We make small battery toys and sell them through toy chains and station shops. Our buyers want a pocket-money robotic ant, a micro toy that runs about by itself, and we have none in the range.

1. It is a six-legged ant. It runs until it touches something ahead or behind, then runs the other way. It needs no steering and no remote control.
2. It runs at 250 mm/s or more on a hard floor.
3. It must read as an ant at arm's length, and children should be able to see it working.
4. It must fit our clear pack: 90 mm long, 65 mm wide and 30 mm high inside, over everything that sticks out. Mass is 25 g at most, with cells.
5. It runs at 3 V from two LR44 cells (11.6 x 5.4 mm, IEC 60086), which our shops already stock. It draws no more than 0.2 W at the cells' terminals when running. Cells put in backwards must do no harm.
6. The cells are reached only with a tool. The screw stays with its cover against a 20 N pull, as we read IEC 62115.
7. A hand pressing down on its back with 50 N must not damage it.
8. A child will hold the legs or jam them. That must not burn or break anything, and it must run again afterwards.
9. Use is indoors, by children of eight and over.
10. We plan 500,000 a year.
11. Works cost is at most 2.50 US dollars with cells, without the pack.

We have our own moulding hall, toolroom, pad printing, ultrasonic welding and hand assembly lines. Regular suppliers make die castings, springs, turned and headed parts, rubber, stampings, sintered parts, circuit boards, small motors and printed film.

# The design

Sizes are in mm from the centre of the middle axle: x to the ant's left, y rearward, z up.

**1. What the feet and feelers must do**
- The toy weighs 23 g. For the touch I take 20 g, or 0.2 N, to be on the safe side. At a friction coefficient of about 0.45 the feet then grip with 0.09 N, so any touch sensor must close below that.
- The 50 N press is the heavy case. If the toy stands on its two middle feet, each takes 25 N. If it stands on the four end feet, each takes 12.5 N. Pressed over the front or rear axle, it can put 25 N on each of two end feet.

**2. One motor**
- Two motors could steer, but nobody asks for that. At 0.07 A each they would draw 0.14 A. Through two cells of 3.5 ohm that leaves 2.0 V and takes 0.28 W, over the limit.
- One brushed motor, 8 x 10 x 11, takes 0.07 A at 2.5 V, or 0.18 W. It gives 0.18 mN m at 4,040 rpm.

**3. Legs that roll**
- Crank-driven legs would look more like walking, but each needs several links and pins, six times over. The cost aim rules them out.
- Each leg is one three-spoked wheel in polycarbonate (PC), with hooked feet. A foot is an arc of about 57 degrees, which smooths the ride.
- The middle legs reach 9.9 and the end legs 9.2, on axles 16.8 apart. In one plane they would overlap by 2.3, so the middle legs sit 3.9 further out.
- A middle foot may have to carry 25 N. At the end legs' thickness I estimate that its toe would yield at 21 N, so from the hook's bend to the tip the middle spokes are at least 1.35 times as thick. Stress falls at least in step with thickness, so a toe bears 21 x 1.35 = 28 N. The extra lies on the outside, where it takes no room from the end legs.

**4. Stacking cells, axles and motor under 30 mm**
- Stacked cells would add 5.4 to the height and take it to about 32. Instead they lie flat, one in each gap between axles. A 12 well with 1.1 walls is 14.2 across, and the gap is 15.
- The motor lies crosswise over the middle axle, with 0.65 between can and axle. The board lies above it under the shell.

**5. Reduction on the right flank**
- One stage of about 11:1 from a 10-tooth pinion needs some 112 teeth. At module 0.3 that is a 34 wheel, taller than the pack.
- Two stages, 10:31 and 10:36, give 11.16. The middle axle turns at 362 rpm.
- With 90% per mesh the axle gets 0.18 x 11.16 x 0.81 = 1.6 mN m, and 5.2 mN m at stall. The 1.6 mN m is 0.16 N at a middle foot against 0.1 N of grip at 23 g, so the feet slip before the motor stalls.
- The pinions are shifted by 0.2 modules against undercut.

**6. Coupling three axles on the left flank**
- Gears meshing directly from axle to axle would turn neighbours opposite ways. An idler between each pair keeps all six legs turning together: 28, 20, 28, 20 and 28 teeth at module 0.35.
- The gears stay outside the chassis, in view.

**7. Axles without bushes**
- Each bearing carries at most a few tenths of a newton in running and rubs at 34 mm/s, so 1.8 steel axles run directly in 1.9 holes in ABS. This saves six bushes.
- Legs and the gears on the axles are pressed on knurls. The legs also close into two ring grooves at each axle end. Blind bores stop on the axle's ends and set 0.2 of end float a side.
- Under 25 N on a middle foot, 13.4 outside its bearing, a 1.5 axle would see 25 x 13.4 / 0.33 mm³ = 1,010 MPa. Even hardened, I estimate that it would bend at about 23 N. At 1.8 the axle sees 25 x 13.4 / 0.57 mm³ = 590 MPa. The end axles bend less, as their legs sit closer in, but have the same size so that all axle gears share one bore.

**8. Feeling a wall with less than 0.09 N**
- An infrared emitter at 20 mA would take 0.06 W, a third of the budget. Wires cost less and look right on an ant.
- In front, a 0.2 spring wire runs through each of two contact coils. A wall on its tip closes it at about 0.01 N.
- Behind, a wire bow passes through a small bronze U, 0.4 behind the U's front leg. I estimate 0.03 to 0.08 N to close it.
- A latch on the board remembers the direction, and four MOSFETs reverse the motor.

**9. Holding the mesh**
- The motor's bearing bosses lie without play in saddles of the lower chassis, which also holds the compound gear's pin. One piece therefore sets the first centre distance, 6.21.
- Two ribs in the upper chassis, crushed by 0.04, press the motor down.

**10. Cells, door and leads**
- A sprung bridge on the belly door joins the cells in series. Two sprung contacts above them take the current off.
- The door's screw has a waist inside a narrower collar, 0.5 thick. The collar's shear area is π x 1.6 x 0.5 = 2.5 mm², which at about 23 MPa holds up to 58 N. But the thread overlaps the collar by only 0.15 all round. That is 0.68 mm², which at about 40 MPa starts to crush at 27 N.
- Five thin leads stay under the shell. Four ways end in a keyed plug with a slack loop, so the board comes off without unsoldering.

**Making it at 500,000 a year**
- Chassis halves and door: ABS, injection moulded, 1.1 walls in the chassis. The lower half needs a slide on each flank for its bosses.
- Shell and legs: clear blue PC, moulded. The shell is gated at a tab under the tail.
- Gears: acetal, moulded through pin gates, running dry.
- Axles and gear pins: 23MnB4 wire, the axles cropped and the pins headed, then knurled and hardened.
- Feelers: formed 301 spring wire. Coils and rear contact: phosphor bronze wire.
- Cell springs: stamped 301 strip, 0.12 thick.
- Board: FR4, 0.6 thick.
- Bought: motor, switch, cells, header and plug, five screws, threaded insert, resin for the antenna tips.

**Putting it together**
1. Set the insert, stake the contacts, and seat the switch and the wired motor in the lower chassis.
2. Pass the plug up through the upper chassis and drive its two screws.
3. Pin on the compound gear, which the input gear will overlap, then the idlers.
4. Press each axle through its gear into its left leg, and push it through from the left.
5. Press on the input gear and right legs in a fixture that sets their angles.
6. Solder the feelers to the board in a jig, screw the board on, plug it in and press on the shell.
7. Fit the cells and door. From then on the screw stays in the door.

For service, the door gives the cells. The shell can be prised off to reach the board.

**Check against the brief**
1. Reversing: not met across the full width; the touch forces are to be tested. The tail bow's upper estimate, 0.08 N, is close to the grip. The bow covers only 20 of the 50 width over the legs, and a post thinner than about 7 can pass between the antennae to the jaws. The bow must span all 50, and a third feeler must fill the gap between the antennae, where the front board screw has to make way for it; both have to be shown to close below 0.09 N.
2. Speed: to be tested. A middle leg rolls about 60 a turn, so 362 rpm gives 0.36 m/s without slip.
3. Ant on view: met, with three lobes, jaws and feelers, a clear shell and gears in view.
4. Size and mass: met as modelled, against 90 x 65 x 30 and 25 g. It is 81 long and 56 wide over the feelers. It is 26.5 high when level at the top of its stride, and about 29 if it rocks fully onto its front legs. Mass is 23 g by my sum piece by piece. What points 1, 7 and 8 still add must stay within the 2 g left, and has to be weighed.
5. Supply: met at 3 V and 0.18 W of the 0.2 W allowed, by calculation; reversed cells are to be tested. A transistor and diode on the board, noted in the program but not drawn, should block them. The step in the front well is no deeper than the contact's 0.3 travel, so it can't be relied on alone.
6. Cell access: the cells need a screwdriver, so that is met. The screw's hold is to be tested: the 27 N, against 20 N, leaves out what the thread takes from the collar on its way in. If the hold falls short, the collar's 1.3 hole must be narrower.
7. Hand press: not met over the front or rear axle, where two end feet take 25 N each and an end toe bears only 20 N by estimate. The end spokes must be thickened too, and their room beside the middle legs worked out. In the middle of the back: to be tested. If the two middle feet carry it alone, each takes 25 N. By calculation a middle toe yields at 28 N and the axle bends at about 40 N. The toe's margin is small and rests on an estimate, so a press test has to show that the middle toes bear 25 N.
8. Jammed legs: to be tested. Guarding the gears: not met. The cells limit a stall to 0.17 A and 0.3 W in the motor. Open gears can pick up hair. Clear guards must cover them on both flanks; their room has to be worked out, as legs set further out would load the axles more, and so has their fitting, as each left leg goes in with its gear already pressed on.
9. Indoor use from eight: to be tested. With every leg between feet the door would clear a hard floor by about 0.5. Rocked fully onto its front or rear legs, the toy would clear it by only 0.1 to 0.2, so carpet will stop it. That stays open: I have to ask you whether hard floors alone will do. If not, the legs must be longer or the belly shallower, within the pack's 30. The legs are a press fit, and I claim no pull test for younger children.
10. Volume: not shown yet. Every made piece suits volume tooling, but 500,000 a year takes 3 million legs; mould cavities and hand assembly stations have to be worked out.
11. Cost: not costed. Pieces, cells and assembly time have to be summed against 2.50 dollars before release. One motor, bushless axles, wire feelers and pressed legs serve it.

The model that follows doesn't yet have the wider bow, the third feeler, the thicker end spokes or the gear guards. All of them hold up release: the guards because a child's hair could be caught, the others because your points 1 and 7 need them.

design.py (build123d, millimetres) builds the pieces and their assembly, and ends with product, the parts list, where each made piece names the folder of its shop programs. Its other words: bodies: what moves as one, the first standing still; joins: how the copies of a body hold; joints: a tree, each at 0 in the pose drawn; holds_by: the pair that keeps a setting, or hand, or load; couples: gears, screws, belts and cables; rolls: how it runs on the floor; cables: drawn only; order: each copy with the way it comes from, and how far; show: about six seconds of the product at work; along: threaded on before the wire is fixed; wobbles: wheels off centre; in_place: wound, tied or threaded where it sits; limbs: a latch, tab or flap that bends as part of its piece; yearly: how many are made in a year; spec: the ratings, loads, sizes and flows of such a product; drives: what moves each axis. Part 1 of 2:

FILE: design.py
"""HEXBUG Ant: a six-legged toy that runs until a feeler touches something, and then runs the other way.

The ant's left is +x, its head -y. The sizes of the body are measured from the centre of the middle axle.
"""
import math
from functools import cache

from build123d import *


LOW = (Align.CENTER, Align.CENTER, Align.MIN)
HIGH = (Align.CENTER, Align.CENTER, Align.MAX)
SIDES = (1, -1)  # left, right
DRAFT = 1
REACH = 50  # beyond every piece

# Gears
PRESSURE_ANGLE = 20
ADDENDUM, DEDENDUM = 1.1, 1.5  # modules, to DIN 58400: with all play taken up, the contact ratio is still over 1.2
MOTOR_PINION_DEDENDUM = 1.35  # for a wall round the shaft
BACKLASH = 0.1  # of a mesh; in the reduction it comes off the wheels alone
TRAIN_MODULE, AXLE_GEAR_TEETH, IDLER_TEETH = 0.35, 28, 20
REDUCTION_MODULE, PINION_TEETH, WHEEL_TEETH, INPUT_TEETH = 0.3, 10, 31, 36
PINION_SHIFT = 0.2  # against undercut
REDUCTION = WHEEL_TEETH / PINION_TEETH * INPUT_TEETH / PINION_TEETH
GEAR_X, GEAR_W = 12.85, 1.5  # outer face and width of the gears on the axles and of the idlers
GEAR_HUB_D = 3.2
GEAR_RIM, GEAR_RECESS = 3.5, 0.3  # the inner face is sunk from this many modules inside the pitch circle
WHEEL_X, WHEEL_W = 10.75, 1.2  # outer face and width of the compound gear's wheel
SMALL_PINION_W, MOTOR_PINION_W = 2.6, 2.1
IDLER_HUB_D, IDLER_HUB_OUT, IDLER_HUB_IN = 3.2, 0.5, 0.6
FLOAT = 0.2  # end float on each side of what turns; axles and pins are pressed to the floors of their blind holes, which set it
PRESS, PINION_PRESS = 0.01, 0.03  # interference with the plain shank; the cross knurls, whose crests stand 0.04 above it, aren't drawn
RUN = 0.1  # play of the gears on their pins and of the axles in their bosses; the knurls pass through it
LEAD_IN = 0.2

# Axes
IDLER_Y = TRAIN_MODULE * (AXLE_GEAR_TEETH + IDLER_TEETH) / 2
AXLE_PITCH = 2 * IDLER_Y
AXLE_YS = (-AXLE_PITCH, 0, AXLE_PITCH)
AXLE_Z = 9.18  # over the floor
FIRST_CENTRES = REDUCTION_MODULE * ((PINION_TEETH + WHEEL_TEETH) / 2 + PINION_SHIFT)
SECOND_CENTRES = REDUCTION_MODULE * ((PINION_TEETH + INPUT_TEETH) / 2 + PINION_SHIFT)
COMPOUND_ANGLE = 16  # up from the rearward line through the middle axle
COMPOUND_Y = SECOND_CENTRES * math.cos(math.radians(COMPOUND_ANGLE))
COMPOUND_Z = SECOND_CENTRES * math.sin(math.radians(COMPOUND_ANGLE))
MOTOR_Z = 5.55
MOTOR_ANGLE = 180 - math.degrees(math.asin((MOTOR_Z - COMPOUND_Z) / FIRST_CENTRES))
MOTOR_Y = COMPOUND_Y + FIRST_CENTRES * math.cos(math.radians(MOTOR_ANGLE))

# Wheel-legs; their z runs outward from where the spokes leave the hub
HUB_D, HUB_END_D, HUB_END = 6.6, 4.4, 3
BLEND_Z, BLEND_D = -0.9, 8.6  # where the hub begins to flare into the spokes, and its width between them
END_LEG_X, MIDDLE_LEG_X = 14.1, 18
BORE_END = 2
SPOKES = 3
SPLAY = [(3, 1.2, 2.6), (6, 2.5, 2.1), (9, 4.85, 1.9)]  # radius, height of the dished middle surface, thickness along the axle
FULLNESS = 3  # of a spoke's section: 2 is an ellipse
# Rows across a spoke, from hub to toe: radius and angle of its outer edge, and of its inner edge
END_SPOKE = [(2.5, -88, 2.5, 25), (4.5, -76, 3.8, 9), (6.7, -60, 4.8, 3), (8.4, -43, 5.6, 2), (9.15, -26, 6.2, 5), (9.2, -8, 6.7, 12), (9.2, 11, 7.2, 21), (9.2, 30, 7.6, 30)]
MIDDLE_SPOKE = [(2.5, -90, 2.5, 23), (4.5, -82, 3.8, 8), (6.7, -67, 5.1, 3), (9, -43, 6, 4), (9.85, -26, 6.7, 8), (9.9, -7, 7.2, 15), (9.9, 12, 7.7, 23), (9.9, 31, 8.2, 31)]
CROOK_SWELL, CROOK_ROW, CROOK_SPREAD = 1.1, 3.5, 2.5  # the inner edge is so much thicker at the hook's bend, fading over so many rows: an end toe bears 20 N
TOE = 0.75  # the last section's share of the full one
MIDDLE_STOUT, STOUT_SPREAD = 0.4, 2  # the middle spokes are thicker by this share, on the outside only, rising over so many rows: a middle toe may carry 25 N
# Front, middle, rear: how far the middle of the top foot stands ahead of straight up
LEFT_PHASES, RIGHT_PHASES = (-21, 10, -4), (-12, -7.8, 17)

# Axles and gear pins
AXLE_D = 1.8  # for 25 N on a middle foot; the end axles share it, and so the gears' bore
BARB_GROOVE_D, BARB_GROOVE_W, BARB_GROOVES = 1.6, 0.3, (0.9, 1.7)  # from each end; the hub closes into them behind the knurl's crests
IDLER_PIN = (1, 6.2, 2, 0.8)  # shank, its length, head, its height
COMPOUND_PIN = (0.8, 7, 1.5, 0.55)
PIN_CHAMFER = 0.1
IDLER_PIN_X = GEAR_X + IDLER_HUB_OUT + FLOAT
COMPOUND_PIN_X = WHEEL_X + SMALL_PINION_W + FLOAT

# Chassis: three lobes, parted at their widest line
WALL = 1.1
SPLIT_Z, LEDGE_Z, END_TOP_Z = 4, 8, 7.3
BELLY_Z = -5.55
LOBES = [(-16, 9.5, 10.5, END_TOP_Z), (0.3, 9.2, 21, LEDGE_Z), (16, 9.6, 10, END_TOP_Z)]  # y of the middle, half width, half length, top
TUB_FLANK = [(BELLY_Z, 0.9), (-2.5, 0.4), (0.5, 0.14), (SPLIT_Z, 0)]  # z, and how far the flank stands in there
END_TUCK = 2.4  # the ends draw in so much faster than the flanks
DECK_FLANK = [(0, 0), (0.5, 0.5), (1, 1.7)]  # share of the height, and how far the flank stands in there
NOSE_Y, NOSE_R = -22.8, 8  # the hollow between the two prongs
BOSS_X, AXLE_BOSS_D, IDLER_BOSS_D = 10.7, 4, 3.1
IDLER_BOSS_X = GEAR_X - GEAR_W - IDLER_HUB_IN - FLOAT
COMPOUND_BOSS_X, RIGHT_BOSS_D = WHEEL_X - WHEEL_W - FLOAT, 3.6  # the compound gear's boss and the one beside its wheel are slimmer
BOSS_ROOT_X, PIN_SEAT_L, PIN_SEAT_W = 7.7, 5, 3
NOTCH_W, NOTCH_L = 4.3, 6  # over the motor's bearing
FLOOR_Z = BELLY_Z + WALL

# Cells, contacts and door
CELL_D, CELL_H, CELL_CAP_D, CELL_CAP_H, CELL_EDGE_R = 11.6, 5.4, 9, 0.3, 0.4  # LR44 to IEC 60086
CELL_YS = (-IDLER_Y, IDLER_Y)
WELL_D, WELL_TOP_Z, CEILING_Z = 12, 0.5, 1.5  # the bridge presses the cells up against the wells' tops
CELL_Z = WELL_TOP_Z - CELL_H
CAP_ROOM_D = 9.6  # the front well is stepped for the minus cap: a cell that is upside down stops short of the contact
SIGN_Y, SIGN_L, SIGN_W, SIGN_DEPTH = 3.2, 2.2, 0.6, 0.15  # minus and plus in the wells' tops, for the pole that goes in first
WEB_W = 7.2
STRIP_T, STRIP_R, PAD_L, WING_L, HEEL_ANGLE, HEEL_L = 0.12, 0.75, 3.6, 3, 35, 0.6  # of bridge and contacts alike
BRIDGE_W, BRIDGE_SPAN, BRIDGE_PEG_X, BRIDGE_ROOM = 4, 9, 3, (9.8, 10.4, 1)
BRIDGE_ANGLE, BRIDGE_FREE = 5, 9  # as it sits, and how much further it is bent: 0.9 N on each cell, and enough travel for one 5.0 high
CONTACT_X, CONTACT_W, CONTACT_SPAN, LUG_L = 4, 2.4, 3.8, 1.8
CONTACT_ANGLE, CONTACT_FREE = 14, 4
CONTACTS = [(CONTACT_X, y, 180) for y in CELL_YS]  # x, y, turn
CONTACT_WINDOW = (1.7, 5.6, 3)  # its distance from the peg, length, width
PEG_D, PEG_PLAY, PEG_HEAD_D, PEG_HEAD_H = 1.4, 0.1, 2.6, 0.6
DOOR_W, DOOR_T, DOOR_YS, DOOR_NOSE_R, DOOR_PLAY, DOOR_SLIDE = 12.4, 1.6, (-19.5, 15.9), 5, 0.15, 1.2
DOOR_L, DOOR_SCREW_Y = DOOR_YS[1] - DOOR_YS[0], -17.2
TAB_X, TAB_W, TAB_H, TAB_REACH = 5.2, 1.8, 1.05, 1
INSERT_D, INSERT_L, INSERT_HOLE_D, INSERT_BOSS_D = 2.6, 3, 2.3, 5.6  # heat-set insert M1.6 x 3, and its hole as moulded
DOOR_SCREW = (1.6, 0.35, 5, 3, 0.95)  # captive screw M1.6 x 5 with an ISO 7046 head: thread, pitch, length, head, its height
DOOR_SCREW_WAIST_D, DOOR_SCREW_THREAD_L, DOOR_HOLE_D = 1.1, 2.2, 1.3  # the thread is driven once through the door's narrower hole, and then keeps the screw on the door

# Motor, M10 size
MOTOR_D, MOTOR_FLATS, MOTOR_L, MOTOR_X = 10, 8, 11, -5.5  # MOTOR_X: its front face
MOTOR_BOSS_D, MOTOR_BOSS_L, MOTOR_BUSH_D, MOTOR_BUSH_L = 4, 1.8, 2.4, 0.7
MOTOR_SHAFT_D, MOTOR_SHAFT_PLAY = 1, 0.03
MOTOR_REAR_D, MOTOR_REAR_L, MOTOR_TAG_Y, MOTOR_TAG_L = 2.6, 1, 3.2, 1.2
MOTOR_PLAY, MOTOR_EDGE_R, MOTOR_TAG = 0.1, 0.3, (0.2, 1)
STRAP_L, STRAP_SLOPE = 12.8, 62
SADDLES = [(-1, MOTOR_BOSS_D, 8.2), (1, MOTOR_REAR_D, 4.8)]  # side, the bearing boss that lies in it without play, width
SADDLE_T, SADDLE_HORN, SADDLE_FOOT_W, SADDLE_FOOT_Z, SADDLE_LEAD_IN = 1.2, 0.8, 10.6, -2.5, 0.3  # the horns stand so high over the motor's axis
CLAMP_X, CLAMP_RIB_R, CLAMP_CRUSH = 4, 0.3, 0.04  # two ribs under the strap, which the body screws crush onto the can
MOTOR_RATED, MOTOR_RPM, MESH_EFFICIENCY = 0.18e-3, 4040, 0.9  # of a toy motor at 2.5 V and 0.07 A
MOTOR_STALL = 0.57e-3  # at the 0.17 A that two cells of 3.5 ohms give it

# Slide switch
SLIDE_SWITCH_L = 8.5  # body length along the travel
SLIDE_SWITCH_W = 3.7  # body width
SLIDE_SWITCH_H = 3.5  # body height, along the lever
SLIDE_SWITCH_TURN = 0  # 0: lever up from the board, 90: lever level with the board
SLIDE_SWITCH_MID = 1.75  # height of the body's middle above the board
SLIDE_SWITCH_LEVER = 3  # how far the lever stands out
SLIDE_SWITCH_LEVER_X = 2  # lever size along the travel
SLIDE_SWITCH_LEVER_Y = 1.5  # lever size across
SLIDE_SWITCH_TRAVEL = 2  # travel from one position to the next
SLIDE_SWITCH_WAYS = 2  # positions
SLIDE_SWITCH_PINS = [[-2.5, 0], [0, 0], [2.5, 0]]  # pins' places on the board, x and y
SLIDE_SWITCH_PEGS = []  # x of the frame's solder legs, if it has them
SLIDE_SWITCH_PIN = 0.6  # pin width
SWITCH_PIN_L = 3.2
SWITCH_Y, SWITCH_PLAY, LEVER_PLAY, FENCE_H, PILLAR_X, PILLAR_D = 20.4, 0.15, 1, 2, 3.9, 1.6
SWITCH_Z = FLOOR_Z + 0.4  # its seat: the lever ends just short of the door's face

# Screws
BODY_SCREW, BODY_SCREW_YS, SCREW_BOSS_D = (1.7, 5, 3.2, 1.4), (-12.6, 12.8), 3.6  # thread, length, head, its height
BOARD_SCREW, BOARD_SCREW_YS, BOARD_POST_D = (1.4, 4, 2.7, 1.15), (-18.2, 19), 3.2
PILOT = 0.8  # of the thread's diameter
SCREW_PLAY, TIP_ROOM, COLLAR_H = 0.2, 0.6, 1.2

# Board
BOARD_Z, BOARD_T, BOARD_R = 10.6, 0.6, 0.8
BOARD_HALF = [(6, -20.3), (6, -13.3), (3.7, -11.4), (3.7, 10.6), (6, 13.6), (6, 18.4), (6.9, 20.6), (4.6, 25.7)]
PAD_HOLE_D = 0.5

# Harness: AWG 32 leads to a keyed four-way plug, JST SUR
LEAD_D, LEAD_BEND_R = 0.4, 1.5
WAYS, WAY_PITCH = ("plus", "minus", "motor front", "motor rear"), 0.8  # from pin 1 on
HEADER_AT, HEADER_BODY, HEADER_MOUTH = (-0.4, 14), (2.7, 5.4, 1.75), (2, 3.6, 1)  # on the board, open to the right
PLUG_GRIP, PLUG_KEY, PLUG_PRESS = (0.7, 4.4, 1.4), (0.5, 0.2), 0.04  # the plug is so much wider than the mouth: its friction lock
PLUG_X, PLUG_Z = HEADER_AT[0] - HEADER_BODY[0] / 2, BOARD_Z + BOARD_T + HEADER_BODY[2] / 2  # the header's mouth
PLUG_WINDOW_X, PLUG_PLAY, PLUG_WINDOW_R = -4.5, 0.2, 0.3  # the plug passes through the upper chassis

# Feelers; a wire's path is a list of moves: ("FEED", length), ("TURN", angle), ("BEND", angle, radius)
COIL_D, COIL_WIRE, COIL_PITCH, COIL_TURNS = 2.8, 0.3, 0.32, 25
COIL_L, COIL_R = COIL_PITCH * COIL_TURNS, (COIL_D - COIL_WIRE) / 2
COIL_X, COIL_MOUTH_Y = 3.5, -26.1
COIL_PAD = (0.65, 1.8, 1.9)  # only a coil's root is soldered, so that it gives way: the pad's distance from that end, width, length
FEELER_Z, FEELER_D, FEELER_PROUD, FEELER_KNEE_R = BOARD_Z - COIL_D / 2, 0.2, 0.4, 0.4
FEELER_TOP = BOARD_Z + BOARD_T + FEELER_PROUD
FOOT_L, SOLDER_GAP = 2.8, 0.05  # each root is a foot, soldered flat along a pad under the board and hooked through a hole
FOOT_Z = BOARD_Z - SOLDER_GAP - FEELER_D / 2
FOOT_STEM, FOOT_RISER = FEELER_TOP - FOOT_Z - FEELER_KNEE_R, FOOT_Z - FEELER_Z - 2 * FEELER_KNEE_R
KNEE, SOLE = ("BEND", 90, FEELER_KNEE_R), ("FEED", FOOT_L - 2 * FEELER_KNEE_R)
FOOT = [("FEED", FOOT_STEM), KNEE, SOLE, ("TURN", 180), KNEE, ("FEED", FOOT_RISER), ("TURN", 180), KNEE]
ANTENNA_Y = -15.4  # where it leaves its foot
ANTENNA_STRAIGHT = 9
ANTENNA_SWEEP = [("BEND", 20, 4), ("BEND", 60, 27.5), ("FEED", 2.4)]
EYE_R = 0.5
ANTENNA_EYE = [("BEND", 150, EYE_R), ("BEND", 60, EYE_R), ("FEED", 1.3)]  # the end is curled back, narrow enough to pass through the coil
TIP_L, TIP_D, TIP_AT = 2.4, 1.9, (-0.45, 0.4)  # the drop of resin round the eye, and its middle from where the eye begins
ANTENNA_SWING, TAIL_SWING = (-6, 4.2), (-4.2, 2.8)  # each way, until the wire touches its coil or the rear contact
TAIL_Y = 23.7  # of the bow's straight right end
CRANK_L, CRANK_R = 4.2, 1  # that end is cranked, so that it springs back when the bow is pushed right in
TAIL_ROOT = (4.2, TAIL_Y - CRANK_R - CRANK_L - FEELER_KNEE_R)
TAIL_BOW = [("FEED", 9.9), ("TURN", 180), ("BEND", 61, 1.8), ("BEND", 70, 6.8), ("BEND", 70, 11), ("BEND", 109, 9.1)]
STAPLE_D, STAPLE_R, STAPLE_X, STAPLE_GAP, STAPLE_Z = 0.4, 0.8, -3.8, 0.4, 9  # the rear contact, a U round the straight near its free corner; the gap ahead of the wire is set in the soldering jig, and closes at a light touch
STAPLE_Y = TAIL_Y - FEELER_D / 2 - STAPLE_GAP - STAPLE_D / 2  # of its front leg
LOOP_R, LOOP_TILT = 1.3, 7  # the loop lets the bow give; its second half dips under the first
TAIL_LOOP = [("BEND", 180, LOOP_R), ("TURN", LOOP_TILT), ("BEND", 180, LOOP_R), ("TURN", LOOP_TILT), ("BEND", 50, LOOP_R), ("FEED", 0.7)]

# Shell
SHELL_WALL, RIM_Z, DOME_DROP = 1.1, 11.4, 0.7  # the domes' widest lines lie DOME_DROP under the rim, for draft
KNEE_Y, TAIL_RISE = 8, 4  # behind this y the abdomen lifts by this angle
HEAD = (-15.1, 9.75, 10.9, 4.8, 0)  # y of the middle, half width, half length, height, rise
ABDOMEN = (17.6, 9.7, 13.9, 5.1, TAIL_RISE)
WAIST = [(-17, 6.8, 15.15), (-13.5, 5, 15.55), (-10, 4.5, 15.5), (-6.5, 5.05, 15.45), (-3, 5.4, 15.45), (0.5, 5.5, 15.5), (4, 5.3, 15.55), (7.5, 4.9, 15.7), (11, 4.6, 16.05), (14.5, 5.8, 16.35), (18, 7, 16.05)]  # y, half width, top
SCOOP_ZS = (5, 17)  # heights of the two outlines of each scoop
NECK = ([(6.4, -3), (4.4, -5.9), (2.7, -7.9), (0, -9.4)], [(9.4, -3), (7.5, -8.6), (4.9, -13.1), (0, -15.4)])
HIP = ([(5.8, 2.5), (4.6, 5.2), (2.7, 8.3), (0, 9.6)], [(8.6, 2.5), (7.2, 8), (4.8, 12.4), (0, 13.9)])
BROW_Y, MOUTH_CORNER, JAW_LINE, BROW_LEAN, JAW_LEAN, MOUTH_FLARE = -22.2, (4.9, -21.1), (2.2, -27), 22, 10, 1.4
CREASE_R, BROW_R = 0.45, 0.6
POST_X, POST_D, SPIGOT_D, SPIGOT_L, SPIGOT_ROOM, SOCKET_D, SOCKET_Z = 7.5, 2.6, 1.8, 2.6, 0.3, 4, 8.2
CRUSH_RIBS, CRUSH_RIB_R, CRUSH = 3, 0.3, 0.2  # on every other flat of a hexagonal socket, and how much tighter they are than its spigot; the shell can be prised off
POSTS = [(side * POST_X, y) for side in SIDES for y in (-AXLE_PITCH, AXLE_PITCH)]
RIB_OUT, RIB_IN, RIB_Z = [(7.9, 23.4), (5.9, 27.5)], [(6.7, 22.8), (5.1, 26.2)], 10.2
RELIEF_D, RELIEF_Z = 2.6, BOARD_Z + BOARD_T  # the four ridges inside, where the waist enters the domes, are cut back by cones that stand on the board
RELIEFS = [(ANTENNA_Y + FOOT_L, 0.8, 12.2), (12.5, 1.4, 12.5)]  # over the antennae's solder joints and over the diode: y, diameter at the top, top
GATE_TAB, GATE_TAB_Y = (2.5, 1.1, 0.7), 31.3  # under the tip of the abdomen, where the melt enters: width, length, depth


def polar(radius, angle):
    return Vector(radius * math.cos(math.radians(angle)), radius * math.sin(math.radians(angle)))


def both_sides(half):
    """A whole outline from the points of its left half."""
    return half + [(-x, y) for x, y in half[::-1] if x]


def across(x, y, z, side=1, spin=0):
    """A plane on a crosswise axis that faces that side, its x turned up from rearward by spin."""
    way = polar(1, spin)
    return Plane((x, y, z), x_dir=(0, way.X, way.Y), z_dir=(side, 0, 0))


def taper(d, length):
    """The radius to which a diameter has narrowed by its draft over that length."""
    return d / 2 - length * math.tan(math.radians(DRAFT))


# ---------------------------------------------------------------- shell

def dome(row, wall):
    y, half_w, half_l, height, rise = row
    with BuildPart() as egg:
        add(Solid.make_sphere(1, Plane((0, 0, 0), x_dir=(0, 0, -1), z_dir=(0, 1, 0))))
        scale(by=(half_w - wall, half_l - wall, height - wall))
    return Location((0, y, RIM_Z - DOME_DROP + (y - KNEE_Y) * math.tan(math.radians(rise))), (rise, 0, 0)) * egg.part


def scoop(outlines, grow):
    """What is taken from a dome where the waist enters it; it leaves a pointed cheek on each side."""
    with BuildPart() as cutter:
        for z, half in zip(SCOOP_ZS, outlines):
            with BuildSketch(Plane.XY.offset(z)):
                with BuildLine():
                    edge = Spline(both_sides(half), mode=Mode.PRIVATE)
                    out = math.copysign(grow, half[-1][1])
                    edge = Spline([edge @ (k / 10) + (edge % (k / 10)).cross(Vector(0, 0, out)) for k in range(11)])
                    Line(edge @ 1, edge @ 0)
                make_face()
        loft()
    return cutter.part


def mouth(grow):
    """What is taken from the head between the jaws, up to the convex brow."""
    with BuildPart() as cutter:
        for z in SCOOP_ZS:
            back, out = (grow / lean.X + (z - RIM_Z) * lean.Y / lean.X for lean in (polar(1, BROW_LEAN), polar(1, JAW_LEAN)))
            corner = (MOUTH_CORNER[0] + MOUTH_FLARE * out, MOUTH_CORNER[1] + back)
            with BuildSketch(Plane.XY.offset(z)) as plan:
                with BuildLine():
                    jaws = Polyline(both_sides([corner, (JAW_LINE[0] + out, JAW_LINE[1])]))
                    ThreePointArc(jaws @ 1, (0, BROW_Y + back), jaws @ 0)
                make_face()
                fillet(plan.vertices().group_by(Axis.Y)[-1], BROW_R + grow / 2)
        loft()
    return cutter.part


def segment(row, cutters, wall):
    """Head or abdomen."""
    with BuildPart() as lobe:
        add(dome(row, wall))
        for cutter in cutters:
            add(cutter, mode=Mode.SUBTRACT)
        if not wall:
            fillet(lobe.faces().sort_by(SortBy.AREA)[-1].edges(), CREASE_R)
    return lobe.part


def waist(wall):
    with BuildPart() as ridge:
        for y, half_w, top in WAIST:
            with BuildSketch(Plane((0, y, RIM_Z - DOME_DROP), x_dir=(0, 0, -1), z_dir=(0, 1, 0))):
                Circle(1)
                scale(by=(top - RIM_Z + DOME_DROP - wall, half_w - wall, 1))
        loft()
    return ridge.part


def under_rim():
    """All that lies below the shell's rim."""
    with BuildPart() as block:
        with BuildSketch(Plane.YZ):
            Polygon((-REACH, -REACH), (REACH, -REACH), (REACH, RIM_Z + (REACH - KNEE_Y) * math.tan(math.radians(TAIL_RISE))), (KNEE_Y, RIM_Z), (-REACH, RIM_Z), align=None)
        extrude(amount=REACH, both=True)
    return block.part


@cache
def shell_body(wall=0):
    """The shell's outer shape, or with a wall the room in it."""
    with BuildPart() as body:
        for part in (segment(HEAD, [scoop(NECK, wall), mouth(wall)], wall), waist(wall), segment(ABDOMEN, [scoop(HIP, wall)], wall)):
            add(part - under_rim())
    return body.part


def gate_plane():
    """The rim's plane at the tip of the abdomen."""
    return Location((0, GATE_TAB_Y, RIM_Z + (GATE_TAB_Y - KNEE_Y) * math.tan(math.radians(TAIL_RISE))), (TAIL_RISE, 0, 0))


@cache
def make_shell():
    top = SCOOP_ZS[1]
    with BuildPart() as fittings:
        with Locations(*[(x, y, SOCKET_Z) for x, y in POSTS]):  # four posts
            Cone(taper(POST_D, top - SOCKET_Z), POST_D / 2, top - SOCKET_Z, rotation=(0, 0, 90), align=LOW)
        with BuildSketch(Plane.XY.offset(top)):  # the rib that closes the abdomen behind the board
            Polygon(*both_sides(RIB_OUT), *both_sides(RIB_IN)[::-1], align=None)
        extrude(amount=top - RIB_Z, dir=(0, 0, -1), taper=DRAFT)
    with BuildPart() as shell:
        add(shell_body())
        add(shell_body(SHELL_WALL) - fittings.part, mode=Mode.SUBTRACT)
        add(fittings.part & under_rim())
        for y, d, z in RELIEFS:
            with Locations(*[(side * COIL_X, y, RELIEF_Z) for side in SIDES]):
                Cone(RELIEF_D / 2, d / 2, z - RELIEF_Z, align=LOW, mode=Mode.SUBTRACT)
        with Locations(*[(x, y, SOCKET_Z) for x, y in POSTS]):  # spigots
            Cylinder(SPIGOT_D / 2, SPIGOT_L, align=HIGH)
        chamfer(shell.edges().group_by(Axis.Z)[0], LEAD_IN)
        with Locations(gate_plane()):
            Box(*GATE_TAB, align=(Align.CENTER, Align.MAX, Align.MAX))
    return shell.part


# ---------------------------------------------------------------- wheel-legs

def splay(radius):
    """Height of a leg's middle surface and its thickness at that radius, on parabolas through SPLAY."""
    weights = [math.prod((radius - other[0]) / (row[0] - other[0]) for other in SPLAY if other is not row) for row in SPLAY]
    return [sum(w * row[k] for w, row in zip(weights, SPLAY)) for k in (1, 2)]


def spoke(rows, hand, stout=0, sections=22, points=20):
    """A spoke with its hooked foot, lofted through rounded sections that lie on the dished surface."""
    steps = list(range(len(rows)))
    outer, inner = (Edge.make_spline([polar(row[k], hand * row[k + 1]) for row in rows], parameters=steps) for k in (0, 2))
    wires = []
    for k in range(sections):
        row = steps[-1] * k / (sections - 1)
        a, b = (Vector(edge.geom_adaptor().Value(row)) for edge in (outer, inner))
        swell = CROOK_SWELL * math.exp(-((row - CROOK_ROW) / CROOK_SPREAD) ** 2)
        share = TOE if k == sections - 1 else 1
        growth = 1 + stout * (1 - math.exp(-(row / STOUT_SPREAD) ** 2))
        ring = []
        for turn in (polar(1, 90 + 360 * j / points) for j in range(points)):
            fullness = share / (abs(turn.X) ** FULLNESS + abs(turn.Y) ** FULLNESS) ** (1 / FULLNESS)
            spot = (a + b) / 2 + (a - b) / 2 * turn.X * fullness
            height, thickness = splay(max(spot.length, SPLAY[0][0]))
            thickness += swell * (1 - turn.X * fullness) / 2
            ring.append(spot + Vector(0, 0, height + thickness / 2 * (growth - 1 + growth * turn.Y * fullness)))
        wires.append(Wire([Edge.make_spline(ring + ring[:1], parameters=list(range(points + 1)))]))
    return Solid.make_loft(wires)


def wheel_leg(rows, hand, hub_length, stout=0):
    widest = splay(BLEND_D / 2)[0]
    with BuildPart() as leg:
        with BuildSketch(Plane.XZ):  # hub, with a blind bore whose floor stops on the axle's end
            with BuildLine():
                bore = (AXLE_D - PRESS) / 2
                side = Polyline((HUB_END_D / 2, HUB_END), (0, HUB_END), (0, BORE_END), (bore, BORE_END), (bore, LEAD_IN - hub_length), (bore + LEAD_IN, -hub_length), (taper(HUB_D, hub_length + BLEND_Z), -hub_length), (HUB_D / 2, BLEND_Z))
                blend = TangentArc(side @ 1, (BLEND_D / 2, widest), tangent=side % 1)
                TangentArc(side @ 0, blend @ 1, tangent=(1, 0))
            make_face()
        revolve(axis=Axis.Z, revolution_arc=360)
        one = spoke(rows, hand, stout)
        with PolarLocations(0, SPOKES):
            add(one)
    return leg.part


@cache
def make_left_end_leg():
    return wheel_leg(END_SPOKE, 1, END_LEG_X - GEAR_X)


@cache
def make_right_end_leg():
    return wheel_leg(END_SPOKE, -1, END_LEG_X - BOSS_X - FLOAT)


@cache
def make_left_middle_leg():
    return wheel_leg(MIDDLE_SPOKE, 1, MIDDLE_LEG_X - GEAR_X, MIDDLE_STOUT)


@cache
def make_right_middle_leg():
    with BuildPart() as leg:
        mirror(make_left_middle_leg(), about=Plane.XZ)
    return leg.part


# ---------------------------------------------------------------- gears, axles and pins

def teeth(module, count, thinning, shift=0, dedendum=DEDENDUM):
    """The outline of an involute spur gear with a tooth on +x; thinning is its share of the backlash."""
    pitch_r = module * count / 2
    base_r, tip_r, root_r = pitch_r * math.cos(math.radians(PRESSURE_ANGLE)), pitch_r + module * (ADDENDUM + shift), pitch_r - module * (dedendum - shift)

    def involute(radius):
        angle = math.acos(min(base_r / radius, 1))
        return math.tan(angle) - angle

    def half_tooth(radius):
        thickness = module * (math.pi / 2 + 2 * shift * math.tan(math.radians(PRESSURE_ANGLE))) - thinning
        return math.degrees(thickness / 2 / pitch_r + involute(pitch_r) - involute(radius))

    start_r = max(base_r, root_r)
    radii = [start_r + (tip_r - start_r) * share for share in (0, 0.1, 0.3, 0.6, 1)]
    with BuildSketch() as outline:
        with BuildLine():
            for k in range(count):
                middle = 360 * k / count
                rising, falling = (Spline([polar(r, middle + way * half_tooth(r)) for r in radii]) for way in SIDES[::-1])
                Line(rising @ 1, falling @ 1)
                Polyline(*[polar(r, middle + half_tooth(r)) for r in sorted({start_r, root_r}, reverse=True)], *[polar(r, middle + 360 / count - half_tooth(r)) for r in sorted({start_r, root_r})])
        make_face()
    return outline.sketch


def bore(d, z0, z1):
    """A through bore along z with a lead-in at its lower end."""
    with BuildPart() as hole:
        with BuildSketch(Plane.XZ):
            Polygon((0, z0), (d / 2 + LEAD_IN / 2, z0), (d / 2, z0 + LEAD_IN), (d / 2, z1), (0, z1), align=None)
        revolve(axis=Axis.Z)
    return hole.part


# A gear's z = 0 is the outer face of its wheel, and its z points away from the chassis.
def hub_gear(module, count, thinning):
    """It sits against the hub of its leg, which sets its place on the axle."""
    hub_l = GEAR_X - BOSS_X - FLOAT
    with BuildPart() as gear:
        extrude(teeth(module, count, thinning), amount=GEAR_W, dir=(0, 0, -1))
        with Locations((0, 0, -GEAR_W)):
            Cylinder(module * (count / 2 - GEAR_RIM), GEAR_RECESS, align=LOW, mode=Mode.SUBTRACT)
        Cylinder(GEAR_HUB_D / 2, hub_l, align=HIGH)
        add(bore(AXLE_D - PRESS, -hub_l, 0), mode=Mode.SUBTRACT)
    return gear.part


def make_axle_gear():
    return hub_gear(TRAIN_MODULE, AXLE_GEAR_TEETH, BACKLASH / 2)


def make_input_gear():
    return hub_gear(REDUCTION_MODULE, INPUT_TEETH, BACKLASH)


def make_idler():
    with BuildPart() as gear:
        extrude(teeth(TRAIN_MODULE, IDLER_TEETH, BACKLASH / 2), amount=GEAR_W, dir=(0, 0, -1))
        with Locations((0, 0, IDLER_HUB_OUT)):
            Cylinder(IDLER_HUB_D / 2, IDLER_HUB_OUT + GEAR_W + IDLER_HUB_IN, align=HIGH)
        add(bore(IDLER_PIN[0] + RUN, -GEAR_W - IDLER_HUB_IN, IDLER_HUB_OUT), mode=Mode.SUBTRACT)
    return gear.part


def make_compound_gear():
    with BuildPart() as gear:
        extrude(teeth(REDUCTION_MODULE, WHEEL_TEETH, BACKLASH), amount=WHEEL_W, dir=(0, 0, -1))
        extrude(teeth(REDUCTION_MODULE, PINION_TEETH, 0, PINION_SHIFT), amount=SMALL_PINION_W, dir=(0, 0, 1))
        add(bore(COMPOUND_PIN[0] + RUN, -WHEEL_W, SMALL_PINION_W), mode=Mode.SUBTRACT)
    return gear.part


def make_motor_pinion():
    """It is pressed on against a flat anvil, flush with the end of the shaft."""
    with BuildPart() as gear:
        extrude(teeth(REDUCTION_MODULE, PINION_TEETH, 0, PINION_SHIFT, MOTOR_PINION_DEDENDUM), amount=MOTOR_PINION_W, dir=(0, 0, -1))
        add(bore(MOTOR_SHAFT_D - PINION_PRESS, -MOTOR_PINION_W, 0), mode=Mode.SUBTRACT)
    return gear.part


def axle(leg_x):
    """Its ends are knurled where the gears and legs are pressed on."""
    end = leg_x + BORE_END
    with BuildPart() as rod:
        Cylinder(AXLE_D / 2, 2 * end)
        chamfer(rod.edges().filter_by(GeomType.CIRCLE), LEAD_IN)
        with BuildSketch(Plane.XZ):
            with Locations(*[(AXLE_D / 2, side * (end - at)) for side in SIDES for at in BARB_GROOVES]):
                Rectangle(AXLE_D - BARB_GROOVE_D, BARB_GROOVE_W)
        revolve(axis=Axis.Z, mode=Mode.SUBTRACT)
    return rod.part


def make_end_axle():
    return axle(END_LEG_X)


def make_middle_axle():
    return axle(MIDDLE_LEG_X)


def gear_pin(d, length, head_d, head_h):
    """Its end is knurled where it is pressed into the chassis, to the floor of its hole."""
    with BuildPart() as pin:
        Cylinder(head_d / 2, head_h, align=LOW)
        fillet(pin.edges().group_by(Axis.Z)[-1], head_h / 2)
        Cylinder(d / 2, length, align=HIGH)
        chamfer(pin.edges().group_by(Axis.Z)[0], PIN_CHAMFER)
    return pin.part


def make_idler_pin():
    return gear_pin(*IDLER_PIN)


def make_compound_pin():
    return gear_pin(*COMPOUND_PIN)


# ---------------------------------------------------------------- chassis

def lobe_loft(y, half_w, half_l, levels):
    """A lobe through ellipses at (z, inset of the flanks, inset of the ends)."""
    with BuildPart() as lobe:
        for z, inset, end_inset in levels:
            with BuildSketch(Plane.XY.offset(z)):
                with Locations((0, y)):
                    Ellipse(half_l - end_inset, half_w - inset, rotation=90)
        loft()
    return lobe.part


def nose(z0, z1, wall, lean):
    """The hollow between the prongs, which deepens by lean from z0 to z1."""
    with BuildPart() as cutter:
        with Locations(Plane((0, NOSE_Y - NOSE_R, z0), x_dir=(0, -1, 0), z_dir=(0, 0, z1 - z0))):
            Cone(NOSE_R + wall, NOSE_R + wall + lean, abs(z1 - z0), align=LOW)
    return cutter.part


@cache
def tub_body(wall=0):
    """The lower chassis' outer shape, or with a wall the room in it."""
    with BuildPart() as body:
        for y, half_w, half_l, _ in LOBES:
            add(lobe_loft(y, half_w, half_l, [(max(z, BELLY_Z + wall), wall + inset, wall + END_TUCK * inset) for z, inset in TUB_FLANK]))
        add(nose(SPLIT_Z, BELLY_Z, wall, TUB_FLANK[0][1]), mode=Mode.SUBTRACT)
    return body.part


@cache
def deck_body(wall=0):
    """The upper chassis' outer shape, or with a wall the room in it."""
    with BuildPart() as body:
        for y, half_w, half_l, top in LOBES:
            add(lobe_loft(y, half_w, half_l, [(SPLIT_Z + share * (top - wall - SPLIT_Z), wall + inset * (1 - wall / 4), wall + inset * (1 - wall / 4)) for share, inset in DECK_FLANK]))
        add(nose(SPLIT_Z, LEDGE_Z, wall, TUB_FLANK[0][1]), mode=Mode.SUBTRACT)
    return body.part


def motor_section(grow=0):
    """The can's outline, with its flats above and below."""
    with BuildSketch() as can:
        Circle(MOTOR_D / 2 + grow)
        Rectangle(2 * MOTOR_D, MOTOR_FLATS + 2 * grow, mode=Mode.INTERSECT)
    return can.sketch


# Side, y, z, diameter and outer end of each boss, and its hole's diameter and inner end
BOSSES = [
    *[(side, y, 0, AXLE_BOSS_D, BOSS_X, AXLE_D + RUN, BOSS_ROOT_X - WALL) for side in SIDES for y in AXLE_YS[::2]],
    *[(side, 0, 0, d, BOSS_X, AXLE_D + RUN, MOTOR_L / 2 - LEAD_IN) for side, d in zip(SIDES, (AXLE_BOSS_D, RIGHT_BOSS_D))],  # the middle axle also passes through the motor's saddles
    *[(1, y, 0, IDLER_BOSS_D, IDLER_BOSS_X, IDLER_PIN[0] - PRESS, IDLER_PIN_X - IDLER_PIN[1]) for y in (-IDLER_Y, IDLER_Y)],
    (-1, COMPOUND_Y, COMPOUND_Z, RIGHT_BOSS_D, COMPOUND_BOSS_X, COMPOUND_PIN[0] - PRESS, COMPOUND_PIN_X - COMPOUND_PIN[1]),
]


def side_holes(side):
    """The holes for axles and gear pins in one flank."""
    return [across(side * end, y, z, -side) * bore(hole_d, 0, end - depth) for at, y, z, _, end, hole_d, depth in BOSSES if at == side]


def tub_fittings():
    """All that stands in the lower chassis."""
    with BuildPart() as inside:
        with Locations(*[(0, y, FLOOR_Z) for y in CELL_YS]):  # cell wells, tied to the flanks by webs that hold the gear pins
            Cone(WELL_D / 2 + WALL, taper(WELL_D + 2 * WALL, CEILING_Z - FLOOR_Z), CEILING_Z - FLOOR_Z, align=LOW)
        with BuildSketch(Plane.XY.offset(FLOOR_Z)):
            with Locations(*[(0, y) for y in CELL_YS]):
                Rectangle(2 * BOSS_X, WEB_W)
        extrude(amount=CEILING_Z - FLOOR_Z, taper=DRAFT)
        with Locations((0, 0, FLOOR_Z)):  # roof over the bridge
            Box(BRIDGE_ROOM[0] + 2 * WALL, BRIDGE_ROOM[1] + 2 * WALL, BRIDGE_ROOM[2], align=LOW)
        with Locations((-BOSS_X, COMPOUND_Y, CEILING_Z)):  # seat of the compound gear's pin
            Box(PIN_SEAT_L, PIN_SEAT_W, COMPOUND_Z - CEILING_Z + RIGHT_BOSS_D / 2, align=(Align.MIN, Align.CENTER, Align.MIN))
        with Locations(*[(side * (MOTOR_L / 2 + SADDLE_T), 0, FLOOR_Z) for side in SIDES]):  # feet that tie the motor's saddles to the flanks
            Box(2 * SADDLE_T, SADDLE_FOOT_W, SADDLE_FOOT_Z - FLOOR_Z, align=LOW)
        with Locations((0, DOOR_SCREW_Y, FLOOR_Z)):  # boss for the door's insert
            Cone(INSERT_BOSS_D / 2, taper(INSERT_BOSS_D, INSERT_L), INSERT_L, align=LOW)
        with Locations((0, SWITCH_Y, FLOOR_Z)):  # fence round the switch
            Box(SLIDE_SWITCH_L + 2 * (SWITCH_PLAY + WALL), SLIDE_SWITCH_W + 2 * (SWITCH_PLAY + WALL), FENCE_H, align=LOW)
    return inside.part


def saddle(side, boss_d, width):
    """A rib between the cell wells, with a seat for one of the motor's bearing bosses."""
    x, top = side * (MOTOR_L + SADDLE_T) / 2, MOTOR_Z + SADDLE_HORN
    with BuildPart() as rib:
        for y, length, z in ((0, SADDLE_FOOT_W, CEILING_Z), (MOTOR_Y, width, top)):
            with BuildSketch(Plane.XY.offset(FLOOR_Z)):
                with Locations((x, y)):
                    Rectangle(SADDLE_T, length)
            extrude(amount=z - FLOOR_Z, taper=DRAFT / 2)
        with BuildSketch(across(x, MOTOR_Y, MOTOR_Z)):
            Circle(boss_d / 2)
            Polygon(*both_sides([(boss_d / 2, 0), (boss_d / 2, SADDLE_HORN - SADDLE_LEAD_IN), (boss_d / 2 + SADDLE_LEAD_IN / 2, SADDLE_HORN)]), align=None)
        extrude(amount=SADDLE_T, both=True, mode=Mode.SUBTRACT)
    return rib.part


def cell_pockets():
    """Wells for two LR44 cells, and the room for the bridge between them."""
    with BuildPart() as pockets:
        with Locations(*[(0, y, BELLY_Z) for y in CELL_YS]):
            Cone(WELL_D / 2, taper(WELL_D, WELL_TOP_Z - BELLY_Z), WELL_TOP_Z - BELLY_Z, align=LOW)
        with BuildSketch(Plane.XY.offset(WELL_TOP_Z)):  # the step round the front cell's cap
            with Locations((0, CELL_YS[0])):
                Circle(WELL_D / 2)
                Circle(CAP_ROOM_D / 2, mode=Mode.SUBTRACT)
        extrude(amount=-CELL_CAP_H, mode=Mode.SUBTRACT)
        with BuildSketch(Plane.XY.offset(WELL_TOP_Z)):  # polarity signs
            with Locations(*[(0, y - SIGN_Y) for y in CELL_YS]):
                Rectangle(SIGN_L, SIGN_W)
            with Locations((0, CELL_YS[1] - SIGN_Y)):
                Rectangle(SIGN_W, SIGN_L)
        extrude(amount=SIGN_DEPTH)
        with Locations((0, 0, BELLY_Z)):
            Box(*BRIDGE_ROOM, align=LOW)
    return pockets.part


def floor_windows():
    """Openings between the inside and the underside of the lower chassis."""
    gap, length, width = CONTACT_WINDOW
    with BuildPart() as windows:
        with Locations(*[Location((x, y, CEILING_Z), (0, 0, turn)) * Pos(gap + length / 2, 0) for x, y, turn in CONTACTS]):  # for the contacts' tongues
            Box(length, width, WALL, align=HIGH)
        with BuildSketch(Plane.XY.offset(BELLY_Z)):
            with Locations((0, SWITCH_Y)):  # for the switch's lever
                Rectangle(SLIDE_SWITCH_LEVER_X + SLIDE_SWITCH_TRAVEL + LEVER_PLAY, SLIDE_SWITCH_LEVER_Y + LEVER_PLAY)
            with Locations((0, DOOR_SCREW_Y)):
                Circle((DOOR_SCREW[0] + SCREW_PLAY) / 2)
        extrude(amount=SWITCH_Z - BELLY_Z)
        with Locations(*[(side * TAB_X, DOOR_YS[1] + (TAB_REACH - WALL - DOOR_SLIDE) / 2, FLOOR_Z) for side in SIDES]):  # for the door's tabs
            Box(TAB_W + 2 * DOOR_PLAY, TAB_REACH + WALL + DOOR_SLIDE + 2 * DOOR_PLAY, WALL + DOOR_PLAY, align=HIGH)
    return windows.part


def peg(staked):
    """It passes through a contact strip, over which its end is heat-staked into a head."""
    with BuildPart() as stud:
        Cylinder(PEG_D / 2, STRIP_T + PEG_HEAD_H * (1 if staked else (PEG_HEAD_D / PEG_D) ** 2), align=LOW)
        if staked:
            with Locations((0, 0, STRIP_T)):
                Cylinder(PEG_HEAD_D / 2, PEG_HEAD_H, align=LOW)
    return stud.part


@cache
def lower_chassis(staked):
    with BuildPart() as tub:
        add(tub_body())
        for side, y, z, d, end, _, _ in BOSSES:
            with Locations(across(side * BOSS_ROOT_X, y, z, side)):
                Cone(d / 2, taper(d, end - BOSS_ROOT_X), end - BOSS_ROOT_X, align=LOW)
        add(tub_body(WALL), mode=Mode.SUBTRACT)
        add(tub_fittings() & tub_body(WALL / 2))
        with Locations((0, SWITCH_Y, SWITCH_Z)):  # the switch's pocket, whose rear corners reach into the wall
            Box(SLIDE_SWITCH_L + 2 * SWITCH_PLAY, SLIDE_SWITCH_W + 2 * SWITCH_PLAY, SLIDE_SWITCH_H, align=LOW, mode=Mode.SUBTRACT)
        with Locations(across(MOTOR_X, MOTOR_Y, MOTOR_Z, -1)):  # round seat under the motor's pinion
            Cylinder(MOTOR_BOSS_D / 2 + LEAD_IN, BOSS_X + MOTOR_X, align=LOW, mode=Mode.SUBTRACT)
        for row in SADDLES:
            add(saddle(*row))
        with Locations(*[(0, y, CEILING_Z) for y in BODY_SCREW_YS]):  # screw bosses
            high = LEDGE_Z - WALL - CEILING_Z
            Cone(SCREW_BOSS_D / 2, taper(SCREW_BOSS_D, high), high, align=LOW)
        with BuildSketch(Plane.XY.offset(BELLY_Z)):  # rails beside the door, and behind it a lip for its tabs
            with Locations((0, DOOR_YS[0] + DOOR_NOSE_R)):
                length = DOOR_L - DOOR_NOSE_R + DOOR_PLAY
                Rectangle(DOOR_W + 2 * (DOOR_PLAY + WALL), length + TAB_REACH + WALL, align=(Align.CENTER, Align.MIN))
                Rectangle(DOOR_W + 2 * DOOR_PLAY, length, align=(Align.CENTER, Align.MIN), mode=Mode.SUBTRACT)
        extrude(amount=-DOOR_T)
        add(cell_pockets(), mode=Mode.SUBTRACT)
        add(floor_windows(), mode=Mode.SUBTRACT)
        with Locations(*[(x, y, CEILING_Z) for x, y, _ in CONTACTS]):
            add(peg(staked))
        with Locations((0, DOOR_SCREW_Y, FLOOR_Z)):  # for a heat-set insert M1.6 x 3, which melts the hole wider and which the screw draws onto the floor
            Cylinder((INSERT_D if staked else INSERT_HOLE_D) / 2, INSERT_L, align=LOW, mode=Mode.SUBTRACT)
        with Locations(*[(0, y, LEDGE_Z - WALL) for y in BODY_SCREW_YS]):  # pilot holes
            Cylinder(PILOT * BODY_SCREW[0] / 2, BODY_SCREW[1] - WALL + TIP_ROOM, align=HIGH, mode=Mode.SUBTRACT)
        for side in SIDES:
            add(side_holes(side), mode=Mode.SUBTRACT)
    return tub.part


def make_lower_chassis():
    return lower_chassis(staked=True)


def motor_room():
    """The motor's place in the upper chassis, open downward."""
    with BuildPart() as room:
        with BuildSketch(across(MOTOR_X - MOTOR_PLAY, MOTOR_Y, MOTOR_Z)):
            add(motor_section(MOTOR_PLAY))
            Rectangle(MOTOR_D + 2 * MOTOR_PLAY, MOTOR_FLATS / 2, align=(Align.CENTER, Align.MAX))
        extrude(amount=MOTOR_L + 2 * MOTOR_PLAY)
        with Locations(*[(side * CLAMP_X, MOTOR_Y, MOTOR_Z + MOTOR_FLATS / 2 - CLAMP_CRUSH + CLAMP_RIB_R) for side in SIDES]):  # ribs that press it into its saddles
            Cylinder(CLAMP_RIB_R, MOTOR_D / 2, rotation=(90, 0, 0), mode=Mode.SUBTRACT)
    return room.part

@cache
def make_upper_chassis():
    with BuildPart() as deck:
        add(deck_body())
        add(deck_body(WALL), mode=Mode.SUBTRACT)
        with BuildSketch(Plane.YZ):  # strap over the motor, on which the board rests
            with Locations((MOTOR_Y, LEDGE_Z - WALL)):
                Trapezoid(STRAP_L, BOARD_Z - LEDGE_Z + WALL, STRAP_SLOPE, align=(Align.CENTER, Align.MIN))
        extrude(amount=MOTOR_L / 2, both=True)
        add(motor_room(), mode=Mode.SUBTRACT)
        with BuildSketch(Plane((MOTOR_X, MOTOR_Y, LEDGE_Z))):  # notch over the motor's bearing
            Rectangle(NOTCH_L, NOTCH_W, align=(Align.MAX, Align.CENTER))
        extrude(amount=SPLIT_Z - LEDGE_Z, taper=DRAFT, mode=Mode.SUBTRACT)
        with Locations(*[(x, y, SPLIT_Z) for x, y in POSTS]):  # sockets for the shell's posts
            Cone(SOCKET_D / 2, taper(SOCKET_D, SOCKET_Z - SPLIT_Z), SOCKET_Z - SPLIT_Z, align=LOW)
        with BuildSketch(Plane.XY.offset(SOCKET_Z)):
            with Locations(*POSTS):
                RegularPolygon((SPIGOT_D + PEG_PLAY) / 2, 6, major_radius=False)
                with PolarLocations((SPIGOT_D - CRUSH) / 2 + CRUSH_RIB_R, CRUSH_RIBS, start_angle=90):
                    Circle(CRUSH_RIB_R, mode=Mode.SUBTRACT)
        extrude(amount=-SPIGOT_L - SPIGOT_ROOM, mode=Mode.SUBTRACT)
        with Locations(*[(0, y, END_TOP_Z - WALL) for y in BOARD_SCREW_YS]):  # posts for the board
            high = BOARD_Z - END_TOP_Z + WALL
            Cone(BOARD_POST_D / 2, taper(BOARD_POST_D, high), high, align=LOW)
        with Locations(*[(0, y, BOARD_Z) for y in BOARD_SCREW_YS]):
            Cylinder(PILOT * BOARD_SCREW[0] / 2, BOARD_Z - END_TOP_Z + WALL, align=HIGH, mode=Mode.SUBTRACT)
        with BuildSketch(Plane.XY.offset(LEDGE_Z - WALL)):  # collars that locate it on the screw bosses
            with Locations(*[(0, y) for y in BODY_SCREW_YS]):
                Circle(SCREW_BOSS_D / 2 + WALL)
                Circle(SCREW_BOSS_D / 2, mode=Mode.SUBTRACT)
        extrude(amount=-COLLAR_H)
        foot = SWITCH_Z + SLIDE_SWITCH_H + SWITCH_PLAY
        with Locations(*[(side * PILLAR_X, SWITCH_Y, foot) for side in SIDES]):  # pillars that hold the switch down
            high = END_TOP_Z - WALL / 2 - foot
            Cone(taper(PILLAR_D, high), PILLAR_D / 2, high, align=LOW)
        with Locations(*[(0, y, LEDGE_Z) for y in BODY_SCREW_YS]):
            Cylinder((BODY_SCREW[0] + SCREW_PLAY) / 2, WALL, align=HIGH, mode=Mode.SUBTRACT)
        with BuildSketch(Plane((PLUG_WINDOW_X, HEADER_AT[1], LEDGE_Z))):  # window for the plug and its leads
            RectangleRounded(PLUG_GRIP[2] + 2 * PLUG_PLAY, PLUG_GRIP[1] + 2 * PLUG_PLAY, PLUG_WINDOW_R)
        extrude(amount=-2 * WALL, mode=Mode.SUBTRACT)
    return deck.part


def cell_door(staked):
    thread, *_, head_h = DOOR_SCREW
    with BuildPart() as door:
        with BuildSketch(Plane.XY.offset(BELLY_Z)) as plan:
            with Locations((0, DOOR_YS[0])):
                Rectangle(DOOR_W, DOOR_L, align=(Align.CENTER, Align.MIN))
            fillet(plan.vertices().group_by(Axis.Y)[0], DOOR_NOSE_R)
        extrude(amount=-DOOR_T)
        with Locations(*[(side * TAB_X, DOOR_YS[1] - WALL, BELLY_Z) for side in SIDES]):  # tabs that hook over the lip
            Box(TAB_W, WALL + TAB_REACH, TAB_H, align=(Align.CENTER, Align.MIN, Align.MIN))
        with Locations(Plane((0, DOOR_SCREW_Y, BELLY_Z - DOOR_T), z_dir=(0, 0, -1))):  # the collar under the countersink holds the screw by its waist
            CounterSinkHole(DOOR_HOLE_D / 2, thread / 2 + head_h, 2 * DOOR_T, 90)
        with Locations(*[(side * BRIDGE_PEG_X, 0, BELLY_Z) for side in SIDES]):
            add(peg(staked))
    return door.part


def make_cell_door():
    return cell_door(staked=True)


# ---------------------------------------------------------------- electrics

def tongue_length(rise, angle):
    """The straight between root and heel that brings the heel to its cell."""
    return (rise - (2 * STRIP_R + STRIP_T) * (1 - math.cos(math.radians(angle)))) / math.sin(math.radians(angle))


# From the pad outward: each bend's angle, and the straight after it
BRIDGE_ARM = [(BRIDGE_ANGLE, tongue_length(CELL_Z - BELLY_Z - STRIP_T, BRIDGE_ANGLE)), (-HEEL_ANGLE, HEEL_L)]
CONTACT_TONGUE = [(-CONTACT_ANGLE, tongue_length(CEILING_Z - WELL_TOP_Z, CONTACT_ANGLE)), (HEEL_ANGLE, HEEL_L)]
CONTACT_LUG = [(90, LUG_L)]


def half_strip(width, bends):
    """A strip from the middle of its pad outward, along x."""
    with BuildPart() as strip:
        with BuildLine(Plane.XZ) as middle:
            run = Line((0, STRIP_T / 2), (PAD_L / 2, STRIP_T / 2))
            for angle, length in bends:
                arc = JernArc(run @ 1, run % 1, STRIP_R + STRIP_T / 2, angle)
                run = Line(arc @ 1, arc @ 1 + (arc % 1) * length)
        with BuildSketch(Plane.YZ):
            Rectangle(width, STRIP_T, align=(Align.CENTER, Align.MIN))
        sweep(path=middle.wire())
    return strip.part


def make_cell_bridge():
    with BuildPart() as bridge:
        with PolarLocations(0, 2, start_angle=90):
            add(half_strip(BRIDGE_W, BRIDGE_ARM))
        Box(BRIDGE_SPAN, WING_L, STRIP_T, align=LOW)
        with Locations(*[(side * BRIDGE_PEG_X, 0) for side in SIDES]):
            Cylinder((PEG_D + PEG_PLAY) / 2, STRIP_T, align=LOW, mode=Mode.SUBTRACT)
    return bridge.part


def make_cell_contact():
    with BuildPart() as contact:
        add(half_strip(CONTACT_W, CONTACT_TONGUE))
        add(half_strip(CONTACT_W, CONTACT_LUG), rotation=(0, 0, 180))
        Box(WING_L, CONTACT_SPAN, STRIP_T, align=LOW)
        Cylinder((PEG_D + PEG_PLAY) / 2, STRIP_T, align=LOW, mode=Mode.SUBTRACT)
    return contact.part


def board_outline():
    with BuildSketch() as plan:
        Polygon(*both_sides(BOARD_HALF), align=None)
        fillet(plan.vertices(), BOARD_R)
    return plan.sketch


def make_board():
    with BuildPart() as board:
        with BuildSketch():
            add(board_outline())
            with Locations(*[(0, y) for y in BOARD_SCREW_YS]):
                Circle((BOARD_SCREW[0] + SCREW_PLAY) / 2, mode=Mode.SUBTRACT)
            with Locations(*feeler_holes().values(), *coil_holes().values(), *staple_holes()):
                Circle(PAD_HOLE_D / 2, mode=Mode.SUBTRACT)
        extrude(amount=BOARD_T)
    return board.part


def wire_path(start, heading, toward, moves):
    """The centre line of a formed wire."""
    at, heading, toward, edges = Vector(start), Vector(heading), Vector(toward), []
    for word, size, *radius in moves:
        if word == "TURN":
            toward = toward.rotate(Axis((0, 0, 0), heading), size)
            continue
        if word == "FEED":
            edges.append(Edge.make_line(at, at + heading * size))
        else:
            centre, axis = at + toward * radius[0], Axis((0, 0, 0), heading.cross(toward))
            edges.append(Edge.make_three_point_arc(*[centre + (at - centre).rotate(axis, angle) for angle in (0, size / 2, size)]))
            heading, toward = heading.rotate(axis, size), toward.rotate(axis, size)
        at = edges[-1] @ 1
    return Wire(edges)


def formed_wire(path, d):
    with BuildPart() as wire:
        with BuildSketch(Plane(path @ 0, z_dir=path % 0)):
            Circle(d / 2)
        sweep(path=path)
    return wire.part


def antenna_form(side, eye=ANTENNA_EYE):
    """Start, heading, side of the first bend, and moves."""
    moves = [*FOOT, ("FEED", ANTENNA_STRAIGHT), ("TURN", -90 * side), *ANTENNA_SWEEP, *eye]
    return (side * COIL_X, ANTENNA_Y + FOOT_L, FEELER_TOP), (0, 0, -1), (0, -1, 0), moves


def tail_form():
    drop = 2 * LOOP_R * math.sin(math.radians(LOOP_TILT))
    crank = [("FEED", CRANK_L), ("TURN", -90), ("BEND", 90, CRANK_R)]
    last_foot = [("TURN", -90), KNEE, ("FEED", FOOT_RISER + drop), ("TURN", 180), KNEE, SOLE, ("TURN", 180), KNEE, ("FEED", FOOT_STEM)]
    return (TAIL_ROOT[0], TAIL_ROOT[1] - FOOT_L, FEELER_TOP), (0, 0, -1), (0, 1, 0), [*FOOT, *crank, *TAIL_BOW, *TAIL_LOOP, *last_foot]


def staple_form():
    leg = ("FEED", FEELER_TOP - STAPLE_Z)
    return (STAPLE_X, STAPLE_Y, FEELER_TOP), (0, 0, -1), (0, 1, 0), [leg, ("BEND", 180, STAPLE_R), leg]


def feeler_holes():
    """Where the wires' ends pass through the board."""
    ends = {"left": antenna_form(1)[0], "right": antenna_form(-1)[0], "tail": tail_form()[0], "loop": wire_path(*tail_form()) @ 1}
    return {name: tuple(end)[:2] for name, end in ends.items()}


def staple_holes():
    return [(STAPLE_X, STAPLE_Y), (STAPLE_X, STAPLE_Y + 2 * STAPLE_R)]


def coil_planes():
    """Where the coils lie under the board, from mouth to root, each with its leg pointing up."""
    return {name: Plane((side * COIL_X, COIL_MOUTH_Y, FEELER_Z), x_dir=(1, 0, 0), z_dir=(0, 1, 0)) for name, side in zip(("left", "right"), SIDES)}


def coil_holes():
    return {name: tuple(plane.from_local_coords((COIL_R, 0, COIL_L)))[:2] for name, plane in coil_planes().items()}


def make_left_antenna():
    return formed_wire(wire_path(*antenna_form(1)), FEELER_D)


def make_right_antenna():
    return formed_wire(wire_path(*antenna_form(-1)), FEELER_D)


def make_tail_bow():
    return formed_wire(wire_path(*tail_form()), FEELER_D)


def make_rear_contact():
    return formed_wire(wire_path(*staple_form()), STAPLE_D)


def make_contact_coil():
    """Close-wound; the feeler's wire runs along its axis and touches it when bent."""
    with BuildPart() as coil:
        with BuildLine():
            turns = Helix(COIL_PITCH, COIL_L, COIL_R, lefthand=True)
        with BuildSketch(Plane(turns @ 0, z_dir=turns % 0)):
            Circle(COIL_WIRE / 2)
        sweep(path=turns, is_frenet=True)
        extrude(coil.faces().filter_by(GeomType.PLANE).sort_by(Axis.Z)[-1], amount=FEELER_TOP - FEELER_Z, dir=(0, -1, 0))  # leg through the board
    return coil.part
